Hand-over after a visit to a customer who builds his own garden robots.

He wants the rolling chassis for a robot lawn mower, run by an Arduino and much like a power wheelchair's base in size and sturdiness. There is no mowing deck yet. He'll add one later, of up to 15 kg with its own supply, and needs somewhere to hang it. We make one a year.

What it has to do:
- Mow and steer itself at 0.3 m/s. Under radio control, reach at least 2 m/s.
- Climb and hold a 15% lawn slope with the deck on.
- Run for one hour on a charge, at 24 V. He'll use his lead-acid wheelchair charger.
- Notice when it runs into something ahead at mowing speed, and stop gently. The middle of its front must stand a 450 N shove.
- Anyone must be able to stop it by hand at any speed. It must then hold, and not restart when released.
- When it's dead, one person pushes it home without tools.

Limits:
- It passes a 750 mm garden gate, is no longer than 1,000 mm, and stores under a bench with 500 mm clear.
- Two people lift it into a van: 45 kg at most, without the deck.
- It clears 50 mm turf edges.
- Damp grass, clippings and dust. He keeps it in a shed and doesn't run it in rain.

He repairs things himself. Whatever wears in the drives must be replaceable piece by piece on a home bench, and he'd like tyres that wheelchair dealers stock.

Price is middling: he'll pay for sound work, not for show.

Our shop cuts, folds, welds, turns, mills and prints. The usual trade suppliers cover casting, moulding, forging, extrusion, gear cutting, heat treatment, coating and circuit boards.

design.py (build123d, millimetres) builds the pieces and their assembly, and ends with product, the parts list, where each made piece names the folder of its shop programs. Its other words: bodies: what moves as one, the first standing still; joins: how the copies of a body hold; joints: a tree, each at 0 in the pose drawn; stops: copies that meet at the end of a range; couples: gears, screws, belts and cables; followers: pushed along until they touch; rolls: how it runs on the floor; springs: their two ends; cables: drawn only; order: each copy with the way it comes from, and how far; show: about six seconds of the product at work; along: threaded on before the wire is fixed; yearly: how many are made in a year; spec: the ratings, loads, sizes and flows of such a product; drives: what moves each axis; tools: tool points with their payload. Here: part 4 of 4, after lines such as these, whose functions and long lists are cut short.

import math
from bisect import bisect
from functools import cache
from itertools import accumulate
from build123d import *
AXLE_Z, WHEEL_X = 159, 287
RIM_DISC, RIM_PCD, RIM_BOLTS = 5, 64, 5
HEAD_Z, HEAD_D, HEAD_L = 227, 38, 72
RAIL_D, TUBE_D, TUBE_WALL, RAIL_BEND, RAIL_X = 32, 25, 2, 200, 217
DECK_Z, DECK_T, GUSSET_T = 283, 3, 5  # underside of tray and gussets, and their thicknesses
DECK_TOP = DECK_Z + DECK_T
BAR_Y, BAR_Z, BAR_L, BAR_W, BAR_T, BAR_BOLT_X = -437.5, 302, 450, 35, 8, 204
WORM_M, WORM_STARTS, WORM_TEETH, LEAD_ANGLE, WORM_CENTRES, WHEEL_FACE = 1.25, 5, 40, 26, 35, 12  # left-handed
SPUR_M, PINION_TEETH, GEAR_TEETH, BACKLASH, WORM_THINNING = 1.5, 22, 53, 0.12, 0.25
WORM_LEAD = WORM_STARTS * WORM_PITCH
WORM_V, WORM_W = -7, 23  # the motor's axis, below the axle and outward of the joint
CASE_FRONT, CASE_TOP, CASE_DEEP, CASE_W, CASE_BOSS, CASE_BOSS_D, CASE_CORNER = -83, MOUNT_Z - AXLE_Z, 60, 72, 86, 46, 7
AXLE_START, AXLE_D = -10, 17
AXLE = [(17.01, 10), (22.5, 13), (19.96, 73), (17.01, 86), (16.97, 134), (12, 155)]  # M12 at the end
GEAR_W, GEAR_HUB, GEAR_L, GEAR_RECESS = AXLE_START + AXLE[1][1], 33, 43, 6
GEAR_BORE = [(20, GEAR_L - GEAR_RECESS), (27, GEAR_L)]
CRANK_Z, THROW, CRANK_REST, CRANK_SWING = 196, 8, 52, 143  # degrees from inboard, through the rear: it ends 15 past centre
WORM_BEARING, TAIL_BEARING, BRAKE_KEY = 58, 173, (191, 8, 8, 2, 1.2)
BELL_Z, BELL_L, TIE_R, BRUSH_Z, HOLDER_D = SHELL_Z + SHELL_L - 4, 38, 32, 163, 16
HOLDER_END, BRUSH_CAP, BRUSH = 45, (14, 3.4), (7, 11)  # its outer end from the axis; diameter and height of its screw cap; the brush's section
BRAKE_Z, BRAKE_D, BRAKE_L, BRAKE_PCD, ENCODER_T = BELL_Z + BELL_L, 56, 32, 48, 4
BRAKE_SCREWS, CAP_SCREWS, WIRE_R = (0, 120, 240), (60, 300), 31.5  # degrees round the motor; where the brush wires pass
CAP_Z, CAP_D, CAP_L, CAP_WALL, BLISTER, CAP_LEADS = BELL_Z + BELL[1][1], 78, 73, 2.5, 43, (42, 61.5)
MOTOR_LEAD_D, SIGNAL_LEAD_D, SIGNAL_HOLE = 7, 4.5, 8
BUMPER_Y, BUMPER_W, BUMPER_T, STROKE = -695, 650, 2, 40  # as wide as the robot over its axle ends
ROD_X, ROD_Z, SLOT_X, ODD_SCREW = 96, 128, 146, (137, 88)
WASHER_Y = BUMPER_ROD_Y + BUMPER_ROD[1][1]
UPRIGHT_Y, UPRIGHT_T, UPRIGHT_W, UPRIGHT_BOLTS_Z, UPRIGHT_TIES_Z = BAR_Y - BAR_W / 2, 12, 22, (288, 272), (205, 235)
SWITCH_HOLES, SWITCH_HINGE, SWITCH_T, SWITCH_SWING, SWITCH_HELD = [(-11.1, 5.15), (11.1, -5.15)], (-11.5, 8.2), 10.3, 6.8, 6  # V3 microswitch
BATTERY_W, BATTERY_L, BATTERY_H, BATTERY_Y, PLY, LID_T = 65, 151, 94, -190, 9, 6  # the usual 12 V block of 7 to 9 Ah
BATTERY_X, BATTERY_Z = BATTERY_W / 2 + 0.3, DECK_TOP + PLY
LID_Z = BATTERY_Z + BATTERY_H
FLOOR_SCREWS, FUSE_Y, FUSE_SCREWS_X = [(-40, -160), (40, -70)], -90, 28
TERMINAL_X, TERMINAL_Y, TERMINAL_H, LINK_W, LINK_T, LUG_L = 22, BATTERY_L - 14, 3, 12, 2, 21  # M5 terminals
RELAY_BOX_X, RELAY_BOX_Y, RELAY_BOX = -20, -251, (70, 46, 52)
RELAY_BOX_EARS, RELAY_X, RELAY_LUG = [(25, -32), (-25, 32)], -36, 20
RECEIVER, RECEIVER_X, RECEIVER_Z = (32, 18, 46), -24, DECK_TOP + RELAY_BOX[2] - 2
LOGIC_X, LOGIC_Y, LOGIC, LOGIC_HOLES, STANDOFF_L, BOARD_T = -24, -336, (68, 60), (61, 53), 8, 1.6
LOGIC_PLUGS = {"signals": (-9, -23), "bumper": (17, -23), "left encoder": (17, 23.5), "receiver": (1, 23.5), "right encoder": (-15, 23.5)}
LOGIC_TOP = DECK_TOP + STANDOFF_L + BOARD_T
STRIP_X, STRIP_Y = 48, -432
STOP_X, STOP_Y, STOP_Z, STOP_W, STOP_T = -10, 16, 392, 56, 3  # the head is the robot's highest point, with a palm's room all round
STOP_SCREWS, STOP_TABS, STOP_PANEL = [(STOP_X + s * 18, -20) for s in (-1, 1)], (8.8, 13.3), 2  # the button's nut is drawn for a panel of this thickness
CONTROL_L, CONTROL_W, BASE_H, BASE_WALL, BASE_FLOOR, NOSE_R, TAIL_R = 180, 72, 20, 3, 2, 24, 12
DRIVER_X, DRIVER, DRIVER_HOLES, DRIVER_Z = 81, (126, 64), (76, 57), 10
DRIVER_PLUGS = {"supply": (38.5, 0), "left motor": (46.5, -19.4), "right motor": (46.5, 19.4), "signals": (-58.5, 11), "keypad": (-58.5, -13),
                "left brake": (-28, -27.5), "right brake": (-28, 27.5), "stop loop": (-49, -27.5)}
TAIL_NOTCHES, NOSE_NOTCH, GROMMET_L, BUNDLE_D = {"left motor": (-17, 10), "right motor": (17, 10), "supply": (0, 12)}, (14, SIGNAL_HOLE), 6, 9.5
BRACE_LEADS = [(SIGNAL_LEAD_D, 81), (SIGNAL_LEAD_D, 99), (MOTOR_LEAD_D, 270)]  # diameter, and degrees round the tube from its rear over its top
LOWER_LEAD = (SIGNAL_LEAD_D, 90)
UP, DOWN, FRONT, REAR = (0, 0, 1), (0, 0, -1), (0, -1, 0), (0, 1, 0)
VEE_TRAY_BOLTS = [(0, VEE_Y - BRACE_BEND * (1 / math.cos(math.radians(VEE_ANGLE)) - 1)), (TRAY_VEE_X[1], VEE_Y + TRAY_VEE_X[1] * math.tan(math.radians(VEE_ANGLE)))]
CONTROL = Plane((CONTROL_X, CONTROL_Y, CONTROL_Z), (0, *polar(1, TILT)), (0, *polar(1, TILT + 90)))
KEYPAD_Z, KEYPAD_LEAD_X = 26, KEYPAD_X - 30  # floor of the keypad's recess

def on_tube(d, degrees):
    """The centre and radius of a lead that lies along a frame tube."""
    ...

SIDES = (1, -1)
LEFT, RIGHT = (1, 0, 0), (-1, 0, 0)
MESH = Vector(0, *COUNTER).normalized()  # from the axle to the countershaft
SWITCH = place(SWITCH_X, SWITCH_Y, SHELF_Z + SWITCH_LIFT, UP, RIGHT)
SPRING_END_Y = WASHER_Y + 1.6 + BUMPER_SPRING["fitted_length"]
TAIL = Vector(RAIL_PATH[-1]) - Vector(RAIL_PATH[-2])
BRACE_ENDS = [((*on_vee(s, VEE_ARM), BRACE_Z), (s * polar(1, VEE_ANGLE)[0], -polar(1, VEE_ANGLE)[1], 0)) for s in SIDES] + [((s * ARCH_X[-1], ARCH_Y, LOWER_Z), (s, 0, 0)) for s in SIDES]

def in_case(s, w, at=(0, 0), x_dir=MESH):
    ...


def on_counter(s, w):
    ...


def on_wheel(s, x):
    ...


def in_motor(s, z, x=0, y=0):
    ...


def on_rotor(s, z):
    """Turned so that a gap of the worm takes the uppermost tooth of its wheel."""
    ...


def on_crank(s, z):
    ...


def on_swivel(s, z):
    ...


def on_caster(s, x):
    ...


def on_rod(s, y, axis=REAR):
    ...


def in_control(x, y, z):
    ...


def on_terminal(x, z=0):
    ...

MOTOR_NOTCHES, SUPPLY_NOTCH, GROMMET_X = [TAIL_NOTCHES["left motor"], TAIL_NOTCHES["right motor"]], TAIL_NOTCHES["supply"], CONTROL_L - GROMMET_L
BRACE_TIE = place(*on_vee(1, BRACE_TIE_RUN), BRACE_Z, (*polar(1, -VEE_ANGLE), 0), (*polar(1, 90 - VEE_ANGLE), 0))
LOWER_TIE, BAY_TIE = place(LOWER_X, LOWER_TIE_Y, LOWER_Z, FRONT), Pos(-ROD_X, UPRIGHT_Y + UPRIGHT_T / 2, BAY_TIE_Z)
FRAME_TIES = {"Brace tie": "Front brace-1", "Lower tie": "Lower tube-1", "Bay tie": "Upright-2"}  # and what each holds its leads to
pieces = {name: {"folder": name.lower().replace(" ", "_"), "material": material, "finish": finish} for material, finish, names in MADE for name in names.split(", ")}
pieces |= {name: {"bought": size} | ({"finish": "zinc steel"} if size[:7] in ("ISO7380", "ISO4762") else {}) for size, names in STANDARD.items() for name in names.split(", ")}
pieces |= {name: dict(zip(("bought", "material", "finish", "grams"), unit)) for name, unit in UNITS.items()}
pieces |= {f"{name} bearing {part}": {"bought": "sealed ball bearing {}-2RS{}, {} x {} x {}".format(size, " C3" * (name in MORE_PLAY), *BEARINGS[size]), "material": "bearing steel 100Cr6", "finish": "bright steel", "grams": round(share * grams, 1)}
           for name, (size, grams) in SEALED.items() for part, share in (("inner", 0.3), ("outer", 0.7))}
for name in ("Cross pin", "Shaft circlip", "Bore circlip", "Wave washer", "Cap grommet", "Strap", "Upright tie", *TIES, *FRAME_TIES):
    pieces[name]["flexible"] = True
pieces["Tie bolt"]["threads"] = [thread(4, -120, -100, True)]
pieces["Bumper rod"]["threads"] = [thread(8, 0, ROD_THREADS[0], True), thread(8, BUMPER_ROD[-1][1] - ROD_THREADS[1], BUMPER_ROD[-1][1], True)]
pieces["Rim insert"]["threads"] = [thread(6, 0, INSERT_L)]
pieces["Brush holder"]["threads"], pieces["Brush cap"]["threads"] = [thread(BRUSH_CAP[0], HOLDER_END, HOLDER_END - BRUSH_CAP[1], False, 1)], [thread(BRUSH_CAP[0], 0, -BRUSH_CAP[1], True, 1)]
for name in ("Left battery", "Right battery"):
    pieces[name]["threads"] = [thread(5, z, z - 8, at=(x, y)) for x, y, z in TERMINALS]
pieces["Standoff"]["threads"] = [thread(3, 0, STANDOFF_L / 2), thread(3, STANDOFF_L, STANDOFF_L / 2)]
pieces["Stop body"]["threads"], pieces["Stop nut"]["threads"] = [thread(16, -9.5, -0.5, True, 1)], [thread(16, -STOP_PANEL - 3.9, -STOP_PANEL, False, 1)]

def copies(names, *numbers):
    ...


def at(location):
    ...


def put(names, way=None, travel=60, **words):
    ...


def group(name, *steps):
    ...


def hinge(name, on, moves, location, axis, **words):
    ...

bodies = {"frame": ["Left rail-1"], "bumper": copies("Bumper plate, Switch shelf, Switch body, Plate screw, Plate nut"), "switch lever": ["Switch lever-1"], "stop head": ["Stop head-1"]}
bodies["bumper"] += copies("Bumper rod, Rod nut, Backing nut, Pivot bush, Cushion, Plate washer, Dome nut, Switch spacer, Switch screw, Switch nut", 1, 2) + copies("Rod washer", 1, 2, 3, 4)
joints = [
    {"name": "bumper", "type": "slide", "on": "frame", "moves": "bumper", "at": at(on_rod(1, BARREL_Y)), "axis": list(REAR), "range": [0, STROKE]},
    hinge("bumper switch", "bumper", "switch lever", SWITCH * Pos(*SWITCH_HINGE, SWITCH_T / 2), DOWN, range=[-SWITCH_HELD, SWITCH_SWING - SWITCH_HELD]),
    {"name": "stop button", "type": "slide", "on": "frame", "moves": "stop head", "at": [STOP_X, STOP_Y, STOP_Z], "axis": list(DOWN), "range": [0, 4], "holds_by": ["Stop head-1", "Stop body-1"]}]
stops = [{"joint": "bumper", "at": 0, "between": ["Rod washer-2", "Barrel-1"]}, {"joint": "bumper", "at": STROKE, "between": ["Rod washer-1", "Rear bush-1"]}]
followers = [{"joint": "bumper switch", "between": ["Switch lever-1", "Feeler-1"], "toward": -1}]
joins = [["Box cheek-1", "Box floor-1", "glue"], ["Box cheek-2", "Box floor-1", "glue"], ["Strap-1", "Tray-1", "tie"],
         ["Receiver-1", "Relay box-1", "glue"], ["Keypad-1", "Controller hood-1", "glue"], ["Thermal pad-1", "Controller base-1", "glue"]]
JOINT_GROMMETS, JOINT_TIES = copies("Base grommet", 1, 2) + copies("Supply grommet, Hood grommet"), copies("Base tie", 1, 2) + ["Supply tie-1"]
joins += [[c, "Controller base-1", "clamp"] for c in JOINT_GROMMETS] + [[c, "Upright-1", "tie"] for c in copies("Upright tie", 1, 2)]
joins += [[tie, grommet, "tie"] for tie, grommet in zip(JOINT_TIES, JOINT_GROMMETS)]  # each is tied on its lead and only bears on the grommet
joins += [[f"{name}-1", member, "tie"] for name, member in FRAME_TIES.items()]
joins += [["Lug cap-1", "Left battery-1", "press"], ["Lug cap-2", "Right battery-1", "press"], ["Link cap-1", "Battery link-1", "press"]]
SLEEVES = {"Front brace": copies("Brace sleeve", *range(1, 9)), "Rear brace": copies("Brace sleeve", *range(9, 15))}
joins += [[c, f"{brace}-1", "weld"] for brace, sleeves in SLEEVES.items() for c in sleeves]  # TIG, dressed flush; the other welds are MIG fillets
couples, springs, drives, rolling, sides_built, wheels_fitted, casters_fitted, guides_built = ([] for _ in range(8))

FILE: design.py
for s, k, side in ((1, 1, "left"), (-1, 2, "right")):
    own = lambda names, each=1: copies(names, *range(each * (k - 1) + 1, each * k + 1))  # this side's copies
    one = lambda name, n=1, each=1: own(name, each)[n - 1]
    pair = lambda name, n=1, each=1: [one(f"{name} bearing {ring_name}", n, each) for ring_name in ("inner", "outer")]
    rail_, case_, cover_ = (f"{side.title()} {name}-1" for name in ("rail", "gearcase", "cover"))
    outboard, inboard, keyed = (s, 0, 0), (-s, 0, 0), lambda location: tuple(Plane(location).x_dir)

    bodies |= {
        f"{side} wheel": own("Axle, Spring seat, Seal sleeve, Wheel hub, Inner rim, Outer rim, Drive tyre, Wheel washer, Wheel nut, Gear spring") + own("Axle key, Axle bearing inner", 2) + own("Rim insert, Rim screw", RIM_BOLTS),
        f"{side} gear": own("Output gear"),
        f"{side} countershaft": own("Pinion shaft, Pinion key, Worm wheel, Wheel spacer") + own("Pinion bearing inner", 2),
        f"{side} rotor": own("Worm shaft, Worm bearing inner, Shaft circlip, Armature core, Armature winding, Tail bearing inner, Brake key, Brake disc, Encoder ring"),
        f"{side} crank": own("Crank, Crank O-ring, Crank pin, Freewheel rod, Knob") + own("Cross pin", 2),
        f"{side} fork": own("Fork, Stem, Stem collar, Stem spacer, Stem nut, Inner spacer, Caster bolt, Caster nut") + own("Head bearing inner, Caster bearing inner, Outer spacer", 2),
        f"{side} caster": own("Caster hub, Caster tyre") + own("Caster bearing outer", 2)}
    joints += [
        hinge(f"{side} wheel", "frame", f"{side} wheel", on_wheel(s, WHEEL_X), LEFT),
        {"name": f"{side} gear", "type": "slide", "on": f"{side} wheel", "moves": f"{side} gear", "at": at(in_case(s, GEAR_W)), "axis": list(outboard), "range": [0, CASE_DEEP - GEAR_W - GEAR_L]},
        hinge(f"{side} countershaft", "frame", f"{side} countershaft", on_counter(s, WORM_W), LEFT),
        hinge(f"{side} rotor", "frame", f"{side} rotor", in_motor(s, WORM_BEARING), REAR),
        hinge(f"{side} freewheel", "frame", f"{side} crank", on_crank(s, CRANK_Z), (0, 0, -s), range=[0, CRANK_SWING]),
        hinge(f"{side} swivel", "frame", f"{side} fork", on_swivel(s, HEAD_Z), UP),
        hinge(f"{side} caster", f"{side} fork", f"{side} caster", on_caster(s, 0), LEFT)]
    stops += [{"joint": f"{side} freewheel", "at": end, "between": own("Crank pin, Motor plate")} for end in (0, CRANK_SWING)]
    stops += [{"joint": f"{side} gear", "at": 0, "between": own("Output gear, Axle")}]
    followers += [{"joint": f"{side} gear", "between": own("Output gear, Crank pin"), "toward": -1}]
    couples += [
        {"follows": f"{side} countershaft", "drive": f"{side} wheel", "ratio": -GEAR_TEETH / PINION_TEETH, "between": own("Pinion shaft, Output gear")},
        {"follows": f"{side} rotor", "drive": f"{side} countershaft", "ratio": -WORM_TEETH / WORM_STARTS, "between": own("Worm shaft, Worm wheel")}]
    springs += [
        {"copy": one("Gear spring"), "from": [f"{side} gear", at(in_case(s, GEAR_W + GEAR_BORE[0][1]))], "to": [f"{side} wheel", at(in_case(s, AXLE_START + AXLE[2][1]))]},
        {"copy": one("Bumper spring"), "from": ["bumper", at(on_rod(s, WASHER_Y + 1.6))], "to": ["frame", at(on_rod(s, SPRING_END_Y))]}]
    # 1.02 N m at 3000 rpm through 19.3 to 1 at 78%; 40 A, to which the Nano holds each motor, give 36 N m. It goes faster than 0.35 m/s only under radio control
    drives += [{"joint": f"{side} wheel", "by": own("Motor shell, Armature core"), "rated": 15, "peak": 35, "speed": 930, "brake": True}]
    rolling += [[f"{side} wheel", one("Drive tyre")], [f"{side} caster", one("Caster tyre")]]

    joins += [[c, rail_, "weld"] for c in own("Head tube, Gusset, Front post, Rear web, Front leg, Rear leg")]
    joins += [[c, one("Lower tube"), "weld"] for c in own("Front post, Rear web, Motor plate")] + [[c, one("Seat pad"), "weld"] for c in own("Front leg, Rear leg")]
    joins += [[*own("Barrel, Upright"), "weld"], [one("Upright"), "Crossbar-1", "weld"], [*own("Freewheel rod, Crank"), "glue"], [one("Release label"), rail_, "glue"], [*own("Encoder tie, Encoder grommet"), "tie"]]
    joins += [[*own(names), "snap"] for names in ("Shaft circlip, Worm shaft", "Bore circlip, Motor flange", "Cap grommet, Brake cap")]
    joins += [[c, one("Motor shell"), "glue"] for c in own("Magnet", 2)] + [[c, one("End bell"), "glue"] for c in own("Brush holder", 2)]
    for seat, pressed in (
            (one("Head tube"), own("Head bearing outer", 2) + own("Head plug")), (rail_, own("Tail plug")), (one("Lower tube"), own("Lower plug", 2)),
            ("Front brace-1", [f"Brace plug-{k}"]), ("Rear brace-1", [f"Brace plug-{k + 2}"]),
            (one("Caster hub"), own("Caster bearing outer", 2) + own("Caster tyre")), (one("Outer rim"), own("Rim insert", RIM_BOLTS) + own("Drive tyre")),
            (case_, own("Cover dowel, Mount dowel", 2) + own("Axle seal")), (one("Axle"), own("Axle bearing inner", 2)), (one("Pinion shaft"), own("Pinion bearing inner", 2)),
            (one("Worm shaft"), own("Worm bearing inner, Armature core, Tail bearing inner, Encoder ring")), (one("Motor flange"), own("Motor seal")), (one("Brake cap"), own("Encoder grommet")),
            (one("Crank"), own("Crank pin")), (one("Freewheel rod"), own("Cross pin", 2)),
            (one("Barrel"), own("Front bush, Rear bush"))):
        joins += [[c, seat, "press"] for c in pressed]

    radially = lambda name, travel: [put(one(name, n, 2), (0, 0, s * way), travel) for n, way in ((1, -1), (2, 1))]
    sides_built += [  # each bearing is pressed by its inner ring, and slides into its housing
        group(f"{side} axle", put(own("Axle")), put(one("Axle key", 1, 2), MESH, 10), put(own("Output gear"), outboard, 150), put(own("Gear spring"), outboard, 110), put(own("Spring seat"), outboard, 90),
              put(pair("Axle", 2, 2), outboard, 85), put(pair("Axle", 1, 2), inboard, 15)),
        group(f"{side} countershaft", put(own("Pinion shaft")), put(own("Pinion key"), keyed(on_counter(s, 0)), 10), put(own("Worm wheel"), inboard, 40), put(own("Wheel spacer"), inboard, 20),
              put(pair("Pinion", 2, 2), outboard, 12), put(pair("Pinion", 1, 2), inboard, 12)),
        group(f"{side} armature", put(own("Worm shaft")), put(own("Armature core, Armature winding"), FRONT, 150), put(pair("Tail"), FRONT, 50)),
        group(f"{side} stator", put(own("Motor shell")), put(own("Magnet cage"), FRONT, 85), put(own("Magnet", 2), FRONT, 70)),
        group(f"{side} bell", put(own("End bell")), put(own("Wave washer"), REAR, 40), *radially("Brush holder", 30)),
        group(f"{side} cap", put(own("Brake cap")), put(own("Cap grommet, Encoder grommet"), inboard, 10), put(own("Cap tie, Encoder tie"), in_place="tied")),
        group(f"{side} motor", put(own("Motor flange")), put(own("Flange O-ring"), REAR, 8), put(pair("Worm"), FRONT, 20), put(own("Bore circlip"), FRONT, 10),
              put(f"@{side} armature", FRONT, 80), put(own("Shaft circlip"), REAR, 60), put(own("Motor seal"), REAR, 60),  # a tube backs the inner ring through the seal's seat
              put(f"@{side} stator", FRONT, 160), put(f"@{side} bell", FRONT, 80), put(own("Tie bolt", 2), FRONT, 125), *radially("Carbon brush", 35), *radially("Brush cap", 8),
              put(own("Brake key"), keyed(on_rotor(s, 0)), 5), put(own("Brake body, Brake disc"), FRONT, 40), put(own("Encoder reader, Encoder ring"), FRONT, 10),
              put(own("Brake screw", 3), FRONT, 50), put(f"@{side} cap", FRONT, 75), put(own("Cap screw", 2), FRONT, 60)),
        group(f"{side} crank", put(own("Crank")), put(own("Crank O-ring"), UP, 6), put(own("Crank pin"), DOWN, 55), put(own("Freewheel rod"), UP, 20), put(one("Cross pin", 1, 2), Plane(on_crank(s, 0)).y_dir, 25)),
        group(f"{side} drive", put(case_), put(own("Cover dowel", 2), inboard, 12), put(own("Mount dowel", 2), UP, 12),
              put(f"@{side} axle", inboard, 150), put(f"@{side} countershaft", inboard, 75), put(own("Cover gasket"), inboard, 15), put(cover_, inboard, 15), put(own("Cover screw", 5), inboard, 20),
              put(own("Seal sleeve"), outboard, 75), put(own("Axle seal"), outboard, 70), put(one("Axle key", 2, 2), MESH, 10),
              put(f"@{side} motor", FRONT, 65, lead=-WORM_LEAD, at=at(in_motor(s, 0))), put(own("Flange screw", 4), FRONT, 20), put(f"@{side} crank", UP, 50)),
        group(f"{side} side", put(rail_), put(own("Head tube"), FRONT, 30), put(own("Gusset"), inboard, 30), put(own("Front leg, Rear leg"), UP, 30), put(own("Seat pad"), UP, 10),
              put(own("Front post"), DOWN, 30), put(own("Lower tube"), DOWN, 30), put(own("Rear web"), outboard, 20), put(own("Motor plate"), DOWN, 10),
              put(own("Tail plug"), TAIL.normalized(), 20), put(one("Lower plug", 1, 2), FRONT, 25), put(one("Lower plug", 2, 2), REAR, 20), put(own("Rail bolt, Lower bolt", 2), outboard, 45), put(own("Rail nut, Lower nut", 2), inboard, 15),
              put(pair("Head", 1, 2), DOWN, 12), put(own("Stem spacer"), UP, 70), put(pair("Head", 2, 2), UP, 30),
              put(f"@{side} drive", DOWN, 150), put(own("Mount screw", 4), UP, 20), put(own("Knob"), UP, 25), put(one("Cross pin", 2, 2), Plane(on_crank(s, 0)).y_dir, 30), put(own("Release label"), UP, 20))]
    casters_fitted += [
        group(f"{side} caster", put(own("Caster hub")), put(own("Caster tyre"), LEFT, 50), put(pair("Caster", 1, 2), RIGHT, 20), put(own("Inner spacer"), LEFT, 40), put(pair("Caster", 2, 2), LEFT, 20),
              put(one("Outer spacer", 1, 2), RIGHT, 10), put(one("Outer spacer", 2, 2), LEFT, 10)),
        group(f"{side} fork", put(own("Fork")), put(own("Stem"), DOWN, 110), put(own("Stem collar"), UP, 95), put(f"@{side} caster", DOWN, 130), put(own("Caster bolt"), LEFT, 85), put(own("Caster nut"), RIGHT, 15)),
        put(f"@{side} fork", DOWN, 80), put(own("Stem nut"), UP, 20), put(own("Head plug"), UP, 20)]
    wheels_fitted += [
        group(f"{side} outer rim", put(own("Outer rim")), put(own("Rim insert", RIM_BOLTS), inboard, 15)),
        group(f"{side} wheel", put(own("Wheel hub")), put(own("Inner rim"), outboard, 45), put(own("Drive tyre"), outboard, 60), put(f"@{side} outer rim", outboard, 35), put(own("Rim screw", RIM_BOLTS), inboard, 25)),
        put(f"@{side} wheel", outboard, 75), put(own("Wheel washer"), outboard, 25), put(own("Wheel nut"), outboard, 20)]
    guides_built += [
        put(own("Rear bush"), FRONT, 126), put(own("Bumper spring"), FRONT, 116), put(one("Rod washer", 1, 2), FRONT, 20), put(own("Front bush"), FRONT, 15),
        put(own("Bumper rod"), FRONT, 141), put(one("Rod washer", 2, 2), REAR, 15), put(own("Rod nut"), REAR, 15),
        put(own("Backing nut"), FRONT, 30), put(own("Pivot bush"), FRONT, 22), put(own("Cushion"), FRONT, 20)]

BASE_UP, BASE_DOWN, FOUR = CONTROL.z_dir, -CONTROL.z_dir, (1, 2, 3, 4)
order = [
    *sides_built, put("@left side"), put("@right side", RIGHT, 60),
    *[group(name, put(f"{name}-1"), put(SLEEVES[name], UP, 30), *[put(f"Brace plug-{n}", BRACE_ENDS[n - 1][1], 20) for n in ends]) for name, ends in (("Front brace", (1, 2)), ("Rear brace", (3, 4)))],
    put("@Front brace", DOWN, 30), put("@Rear brace", UP, 30), put(copies("Brace bolt", *range(1, 9)), UP, 42), put(copies("Brace nut", *range(1, 9)), DOWN, 15),

    group("carrier", put("Crossbar-1"), put(copies("Upright", 1, 2), DOWN, 10), put(copies("Barrel", 1, 2), FRONT, 55), *guides_built,
          put("Cross strip-1", FRONT, 10), put(copies("Upright screw", *FOUR), FRONT, 15)),
    put(copies("Pillar", 1, 2), UP, 10), put("@carrier", UP, 30), put(copies("Crossbar bolt", 1, 2), UP, 45), put(copies("Crossbar nut", 1, 2), DOWN, 15),
    *casters_fitted, *wheels_fitted,
    group("shelf", put("Switch shelf-1"), put(copies("Switch spacer", 1, 2), UP, 10), put(["Switch body-1", "Switch lever-1"], UP, 15), put(copies("Switch screw", 1, 2), UP, 28), put(copies("Switch nut", 1, 2), DOWN, 8)),
    group("feeler", put("Feeler-1"), put("Feeler nut-1", REAR, 25), put("Low bar-1", REAR, 20), put("Feeler nut-2", REAR, 15)),
    put("@shelf", FRONT, 20), put("@feeler", UP, 20), put(copies("Upright screw", 5, 6), FRONT, 15), put(copies("Upright tie", 1, 2), in_place="tied"),
    put("Bumper plate-1", FRONT, 30), put(copies("Plate washer", 1, 2), FRONT, 12), put(copies("Dome nut", 1, 2), FRONT, 12), put("Plate screw-1", FRONT, 12), put("Plate nut-1", REAR, 12),
    group("controller", put("Controller base-1"), put("Thermal pad-1", BASE_UP, 15), put("Driver board-1", BASE_UP, 15), put(copies("Driver screw", *FOUR), BASE_UP, 15),
          put("Controller stand-1", BASE_DOWN, 10), put(copies("Stand screw", *FOUR), BASE_DOWN, 12)),
    group("stop", put("Stop bracket-1"), put(["Stop body-1", "Stop head-1"], UP, 40), put("Stop nut-1", DOWN, 10), put("Stop contacts-1", REAR, 25)),
    group("tray", put("Tray-1"), put("Box floor-1", UP, 10), put(copies("Floor screw", 1, 2), UP, 22), put(copies("Floor nut", 1, 2), DOWN, 10), put(copies("Box cheek", 1, 2), UP, 15),
          put("Block-1", UP, 10), put(copies("Block screw", 1, 2), DOWN, 25), put("@stop", UP, 10), put(copies("Tray screw", 1, 2), DOWN, 14), put(copies("Tray nut", 1, 2), UP, 8),
          put(copies("Standoff", *FOUR), UP, 10), put(copies("Standoff screw", *FOUR), DOWN, 10), put("Logic board-1", UP, 10), put(copies("Logic screw", *FOUR), UP, 10)),
    put("@tray", UP, 30), put(copies("Brace bolt", *range(9, 13)), UP, 42), put(copies("Brace nut", *range(9, 13)), DOWN, 15),
    put("Relay-1", UP, 10), put("Relay screw-3", UP, 14), put("Relay nut-3", DOWN, 8), put("Relay box-1", UP, 45), put(copies("Relay screw", 1, 2), UP, 14), put(copies("Relay nut", 1, 2), DOWN, 8), put("Receiver-1", UP, 10),
    put("@controller", UP, 20), put(copies("Tray screw", 3, 4, 5, 6), DOWN, 14), put(copies("Tray nut", 3, 5), UP, 80), put(copies("Tray nut", 4, 6), path=[[0, 0, 10], [-110, 0, 0]]),
    put("Terminal strip-1", UP, 10), put(copies("Strip screw", 1, 2), UP, 20),
    group("lid", put("Box lid-1"), put(copies("Fuse screw", 1, 2), DOWN, 18), put("Fuse block-1", UP, 12), put(copies("Fuse nut", 1, 2), UP, 8)),
    put(["Left battery-1", "Right battery-1"], UP, 110), put("@lid", UP, 15), put("Strap-1", in_place="tied"),
    put(JOINT_GROMMETS, BASE_UP, 10), put(JOINT_TIES, in_place="tied"),  # the leads are plugged in and laid in their notches before the hood goes on
    group("hood", put("Controller hood-1"), put("Keypad-1", BASE_UP, 8)), put("@hood", BASE_UP, 25), put(copies("Hood screw", 1, 2, 3), BASE_UP, 35),
    put([f"{name}-1" for name in FRAME_TIES], in_place="tied"),
    put(copies("Cable lug", 1, 2), UP, 10), put("Battery link-1", UP, 10), put(copies("Terminal screw", *FOUR), UP, 10),
    put(copies("Lug cap", 1, 2) + ["Link cap-1"], UP, 15)]


def lead(d, colour, *stations, moving=0):
    """A cable through points or (point, direction). The first `moving` of them are on the bumper."""
    stations = [(Vector(q[0]), Vector(q[1])) if len(q) == 2 else (Vector(q), None) for q in stations]
    spans = [(b[0] - a[0]).normalized() for a, b in zip(stations, stations[1:])]
    ways = [way or a + b for (_, way), a, b in zip(stations, spans[:1] + spans, spans + spans[-1:])]
    through = [["bumper" if n < moving else "frame", [round(v, 1) for v in p], [round(v, 3) for v in way.normalized()]] for n, ((p, _), way) in enumerate(zip(stations, ways))]
    return {"d": d, "finish": f"{colour} plastic", "through": through}


def via(location, *stations):
    """Stations that are given in the frame of a location."""
    return [(at(location * Pos(p)), (location * Pos(way)).position - location.position) for p, way in stations]


def back(stations):
    return [(p, -Vector(way)) for p, way in stations[::-1]]


def on_logic(name, way=UP):
    return (LOGIC_X + LOGIC_PLUGS[name][0], LOGIC_Y + LOGIC_PLUGS[name][1], LOGIC_TOP + 3), way


def on_driver(name, way):
    return (DRIVER_X + DRIVER_PLUGS[name][0], DRIVER_PLUGS[name][1], DRIVER_Z + BOARD_T + 3), way


def out_of_tail(y, z=0):
    """Through a sleeve in the controller's tail; z from the joint."""
    return via(CONTROL.location, ((GROMMET_X - 3, y, BASE_H + z), LEFT), ((CONTROL_L + 2, y, BASE_H + z), LEFT))


def from_driver(name, pole=0):
    """From a power plug on the driver out of the tail. pole: -1 or 1 for a single wire of the supply."""
    x, y, z = DRIVER_X + DRIVER_PLUGS[name][0], DRIVER_PLUGS[name][1] + 5.45 * pole, DRIVER_Z + BOARD_T + 4.5
    return via(CONTROL.location, ((x, y, z), LEFT), ((DRIVER_X + DRIVER[0] / 2, y, z), LEFT)) + out_of_tail(TAIL_NOTCHES[name][0] + 2.2 * pole, -abs(pole))


def from_loop_plug(pole):
    """One of its three wires, over the board and out with the supply. pole: 1 from the stop button, 0 and -1 to the relay's coil."""
    (x, y, z), _ = on_driver("stop loop", None)
    return via(CONTROL.location, ((x - 2 * pole, y, z), (0.4, 0.2, 1)), ((60, 2 * pole - 24, 28), LEFT), ((125, 2.2 * pole - 8, 28), (1, 0.25, 0))) + out_of_tail(2.2 * pole, 3.2 - 0.7 * abs(pole))


def over_and_down(y, r=24):
    """The bow of a lead behind the tail."""
    return via(in_control(CONTROL_L + 2, y, BASE_H - r), ((r, 0, 0), DOWN))


def into_cap(s, z):
    return via(in_motor(s, z), ((-BLISTER - 6, 0, 0), LEFT), ((-BRAKE_D / 2 - 0.5, 0, 0), LEFT))


def through_tie(tie, centre, way):
    """Straight through a tie; way: 1 along its z, -1 against it."""
    return via(tie, *[((*centre, way * z), (0, 0, way)) for z in (-3, 3)])


def to_relay(y, z, tab):
    """Along the box, through its window and onto a tab of the relay."""
    wall = RELAY_BOX_X - RELAY_BOX[0] / 2
    return [((wall - 13, y + 14, z), (0.2, -1, 0)), ((wall, y, z), LEFT), ((RELAY_X + tab[0], RELAY_BOX_Y + tab[1], DECK_TOP + 38.7), (1, 0, -0.2))]


FUSE_Z, FUSE_END, STOP_TAB_Z, POWER_D, CONTROL_D = LID_Z + LID_T + 11, FUSE_SCREWS_X - 5.8, STOP_Z - 33, 4.3, 1.4
PLUS, MINUS = (via(on_terminal(s * (BATTERY_X + TERMINAL_X), 3), ((7.5 - LUG_L, 0, 0), RIGHT), ((-LUG_L - 1, 0, 0), RIGHT)) for s in SIDES)
STRIP_IN = [((STRIP_X + x, STRIP_Y + 8.3, BAR_Z + BAR_T + 3.4), FRONT) for x in (4, 12)]
MOTOR_LEAD, ENCODER_LEAD = (CAP_Z + z for z in CAP_LEADS)
UP_THE_UPRIGHT = [[((ROD_X + UPRIGHT_W / 2 + 1.4, UPRIGHT_Y + y, z), UP) for z in (UPRIGHT_TIES_Z[0] - 3, UPRIGHT_TIES_Z[1] + 3)] for y in (4.5, 7.5)]
BRACE_REAR, BRACE_FRONT, BRACE_UNDER = (through_tie(BRACE_TIE, on_tube(*held)[0], -1) for held in BRACE_LEADS)
ALONG_LOWER, DOWN_THE_UPRIGHT = through_tie(LOWER_TIE, on_tube(*LOWER_LEAD)[0], 1), through_tie(BAY_TIE, ((UPRIGHT_W + MOTOR_LEAD_D) / 2, 0), -1)

# Supply: two 12 V 9 Ah batteries, in series by the link, give 24 V to the fuse block. A 24 V lead charger is clipped to their outer terminals.
# Motor rail, 24 V, 34 A running and 80 A for seconds, 50 A fuse, 6 mm2: fuse block, contact of the main relay, XT90 on the driver, back to the battery's minus.
#   The driver charges its capacitors through a diode and 100 ohm; the Nano's enable, which closes the relay, waits until the rail is up.
#   Over 30 V, as when the fuse blows while the motors brake, the driver shuts off the bridges and closes the brakes by itself.
# Control rail, 24 V 1.2 A, 2 A fuse, AWG 24 as the JST PH plugs take it: fuse block, stop button, on/off latch on the driver. It alone feeds both brakes, the relay's coil and the
#   5 V converter, and the turning motors can't feed it. So the stop button closes the brakes, drops the relay and shuts off the bridges at any speed.
#   The keypad's on key sets the latch and the Nano holds it, until the off key, a flat battery or the stop button: nothing starts when that is released.
# Motors: a full bridge of two BTN8982 each, 17 A running and 40 A peak; brakes, 0.4 A, and the relay's coil: a MOSFET each, and an 18 V clamp that lets them drop fast.
#   One black four-core lead a side (2 x 2 mm2 and 2 x AWG 24, thin-walled) has an XT60 and a brake plug at the driver. Like the encoder's lead it is part of the
#   motor: its bare end goes into the cap on the bench, to the brake and, through the bell's windows, to the two brush holders.
# Logic rail, 5 V 1 A: the converter feeds the keypad and, through the white fourteen-core lead, the logic board; that lead also carries four PWM lines, enable, hold,
#   two current signals, the voltages of both 24 V rails and the keypad's lines. Encoders, receiver and bumper switch have a plug each on the logic board.
# Bumper: its switch is held closed at rest, so that a knock or a broken lead stops the robot.
cables = [
    lead(POWER_D, "red", *PLUS, ((12, FUSE_Y + 13.2, FUSE_Z), FRONT)),
    lead(POWER_D, "red", ((-FUSE_END, FUSE_Y, FUSE_Z + 3), RIGHT), ((-60, -92, 407), RIGHT), (-86, -112, 384), (-84, -140, 340), (-82, -185, 322), (-73, -208, 323), *to_relay(-243, 325, (0, 8))),
    lead(POWER_D, "red", *from_driver("supply", -1), *over_and_down(-2.2, 22), (-95, -177, 345), (-90, -195, 329), (-77, -215, 327), *to_relay(-248, 325, (0, -8))),
    lead(POWER_D, "black", *from_driver("supply", 1), ((-102, -170, 384), (0, 1, -0.25)), ((-101, -120, 376), REAR), ((-98, -76, 388), (0.1, 1, 0.3)), *back(MINUS)),
    lead(CONTROL_D, "red", ((-7, FUSE_Y + 13.2, FUSE_Z), REAR), (-26, -58, FUSE_Z), (-44, -36, 399), (-48, -10, 378), (-34, 7, 361), ((STOP_X - 5.9, STOP_Y - STOP_TABS[1] / 2, STOP_TAB_Z), LEFT)),
    lead(CONTROL_D, "red", *from_loop_plug(1), (-104, -170, 386), (-102, -120, 362), (-88, -50, 346), (-62, 10, 350), ((STOP_X - 5.9, STOP_Y + STOP_TABS[1] / 2, STOP_TAB_Z), LEFT)),
    *[lead(CONTROL_D, colour, *from_loop_plug(pole), *over_and_down(2.2 * pole, 27), (2 * pole - 96, -175, 338), (2 * pole - 87, -198, 322), (-74, -222, 321 + 2 * pole), *to_relay(-254 + 2 * pole, 326, (tab, 0)))
      for pole, colour, tab in ((0, "red", -8), (-1, "black", 8))],
    lead(MOTOR_LEAD_D, "black", *from_driver("left motor"), *over_and_down(MOTOR_NOTCHES[0][0]), (-86, -172, 335), (-91, -185, 285), (-94, -226, 250), (-88, -325, 249), (-82, -427, 270), *DOWN_THE_UPRIGHT, (-50, -449, 191), (18, -444, 190),
         (88, -419, 215), (122, -384, 241), (128, -353, 252), *BRACE_UNDER, (90, -302, 244), (88, -261, 196), (116, -230, 162), *into_cap(1, MOTOR_LEAD)),
    lead(MOTOR_LEAD_D, "black", *from_driver("right motor"), *over_and_down(MOTOR_NOTCHES[1][0]), (-116, -172, 335), (-112, -182, 285), (-108, -195, 225), (-118, -212, 168), *into_cap(-1, MOTOR_LEAD)),
    *[lead(2.5, "black", *via(CONTROL.location, on_driver(f"{side} brake", (1, 0, 1)), ((72, -s * 27, 22), LEFT), ((108, -s * 22, 20), LEFT), on_driver(f"{side} motor", (1, 0, -0.5)))) for s, side in ((1, "left"), (-1, "right"))],
    *[lead(2.5, colour, *via(in_motor(s, 0), ((-29.5, 2 * t, MOTOR_LEAD), (-0.1, t, 0)), ((-22.6, 22.6 * t, MOTOR_LEAD + 1), (1, t, 0)), ((-10, 30.4 * t, MOTOR_LEAD - 1), (1, 0.3 * t, -0.3)), ((0, WIRE_R * t, BRAKE_Z + 4), DOWN),
                             ((0, 27.5 * t, BRAKE_Z - 4.5), (0, -t, -0.9)), ((0, 20 * t, BRUSH_Z + BRUSH[1] / 2 + 1.3), (0, -0.4 * t, -1)))) for s in SIDES for t, colour in ((1, "red"), (-1, "black"))],
    lead(2.5, "grey", *via(CONTROL.location, ((KEYPAD_LEAD_X, 0, BASE_H + KEYPAD_Z - 0.3), DOWN), ((KEYPAD_LEAD_X, 0, 39), DOWN), ((72, 0, 28), (-1, 0, -0.2)), ((44, -2, 25), (-1, -0.3, -0.1)), on_driver("keypad", (-1, -0.4, -1)))),
    lead(SIGNAL_LEAD_D, "white", *via(CONTROL.location, on_driver("signals", (-1, 0.3, 0.8)), ((GROMMET_L + 1, NOSE_NOTCH[0], BASE_H), RIGHT), ((-3, NOSE_NOTCH[0], BASE_H), RIGHT)),
         (-104, -398, 310), (-78, -402, 319), (-52, -380, 322), on_logic("signals", (0.3, 0.3, -1))),
    lead(4, "white", ((RECEIVER_X + 6, RELAY_BOX_Y - RECEIVER[1] / 2 + 1.7, RECEIVER_Z + 14), FRONT), (-18, -284, 342), (-21, -303, 320), on_logic("receiver", (0, -0.2, -1))),
    lead(SIGNAL_LEAD_D, "white", on_logic("left encoder", (1, -0.3, 0.8)), (40, -340, 308), (94, -368, 303), (118, -364, 295), (125, -348, 288), *BRACE_FRONT, (95, -307, 287), (98, -272, 285), (88, -200, 305), (86, -95, 312), (110, -22, 315),
         (172, 12, 308), (228, 12, 298), (243, -27, 273), (244, -57, 248), *ALONG_LOWER, (226, -163, 246), (185, -201, 261), (153, -232, 278), (144, -277, 284), (146, -313, 282), (133, -326, 284), *BRACE_REAR,
         (97, -299, 279), (96, -274, 231), (116, -251, 173), *into_cap(1, ENCODER_LEAD)),
    lead(SIGNAL_LEAD_D, "white", on_logic("right encoder", (-0.6, 0.6, 1)), (-58, -294, 304), (-86, -282, 297), (-134, -278, 295), (-154, -276, 262), (-128, -272, 205), (-118, -256, 166), *into_cap(-1, ENCODER_LEAD)),
    lead(2.5, "white", *via(SWITCH, ((-9, -16.2, SWITCH_T / 2), FRONT)), (10, -578, 169), (30, -566, 174), (66, -566, 170), (92, -540, 158), (104, -495, 166), (108, -465, 182), *UP_THE_UPRIGHT[0], (114, -436, 272), (118, -410, 298), (98, -398, 316), (66, -404, 314), STRIP_IN[1], moving=2),
    lead(2.5, "#d8c2a8", *via(SWITCH, ((22.1, -1.5, SWITCH_T / 2), LEFT)), (-44, -596, 164), (-24, -572, 176), (30, -556, 178), (80, -530, 174), (108, -490, 168), (113, -460, 180), *UP_THE_UPRIGHT[1], (112, -431, 270), (115, -408, 295), (96, -394, 313), (58, -400, 314), STRIP_IN[0], moving=3),
    lead(3.5, "white", ((STRIP_X + 8, *STRIP_IN[0][0][1:]), REAR), (46, -398, 316), (14, -374, 314), on_logic("bumper", (-0.4, 0.3, -1)))]


product = {
    "name": "Arduino lawn mower chassis on a wheelchair base",
    "yearly": 1,
    "pieces": pieces,
    "bodies": bodies,
    "joins": joins,
    "joints": joints,
    "stops": stops,
    "couples": couples,
    "followers": followers,
    "springs": springs,
    "cables": cables,
    "drives": drives,
    "rolls": {"along": list(FRONT), "wheels": rolling},
    "tools": [{"on": "Front brace-1", "at": [*VEE_TRAY_BOLTS[0], DECK_Z - TUBE_D], "payload_kg": 15}],  # a mowing deck with its own supply would hang from this bolt and the two free sleeves
    "order": order,
    "show": [
        {"move": {"roll": 700}, "seconds": 1.8},
        {"move": {"bumper": STROKE}, "seconds": 0.4},
        {"move": {"bumper": 0}, "seconds": 0.4},
        {"move": {"left swivel": 180, "right swivel": 180}, "seconds": 0.8},
        {"move": {"roll": 300}, "seconds": 1.2},
        {"move": {"left swivel": 0, "right swivel": 0}, "seconds": 0.8},
        {"move": {"roll": 600}, "seconds": 1}],
    "spec": {"grams": 40000, "volts": 24, "run_hours": 1, "loads": [{"on": "Bumper plate-1", "newtons": 450, "way": list(REAR), "at": [0, BUMPER_Y, ROD_Z]}]},
}
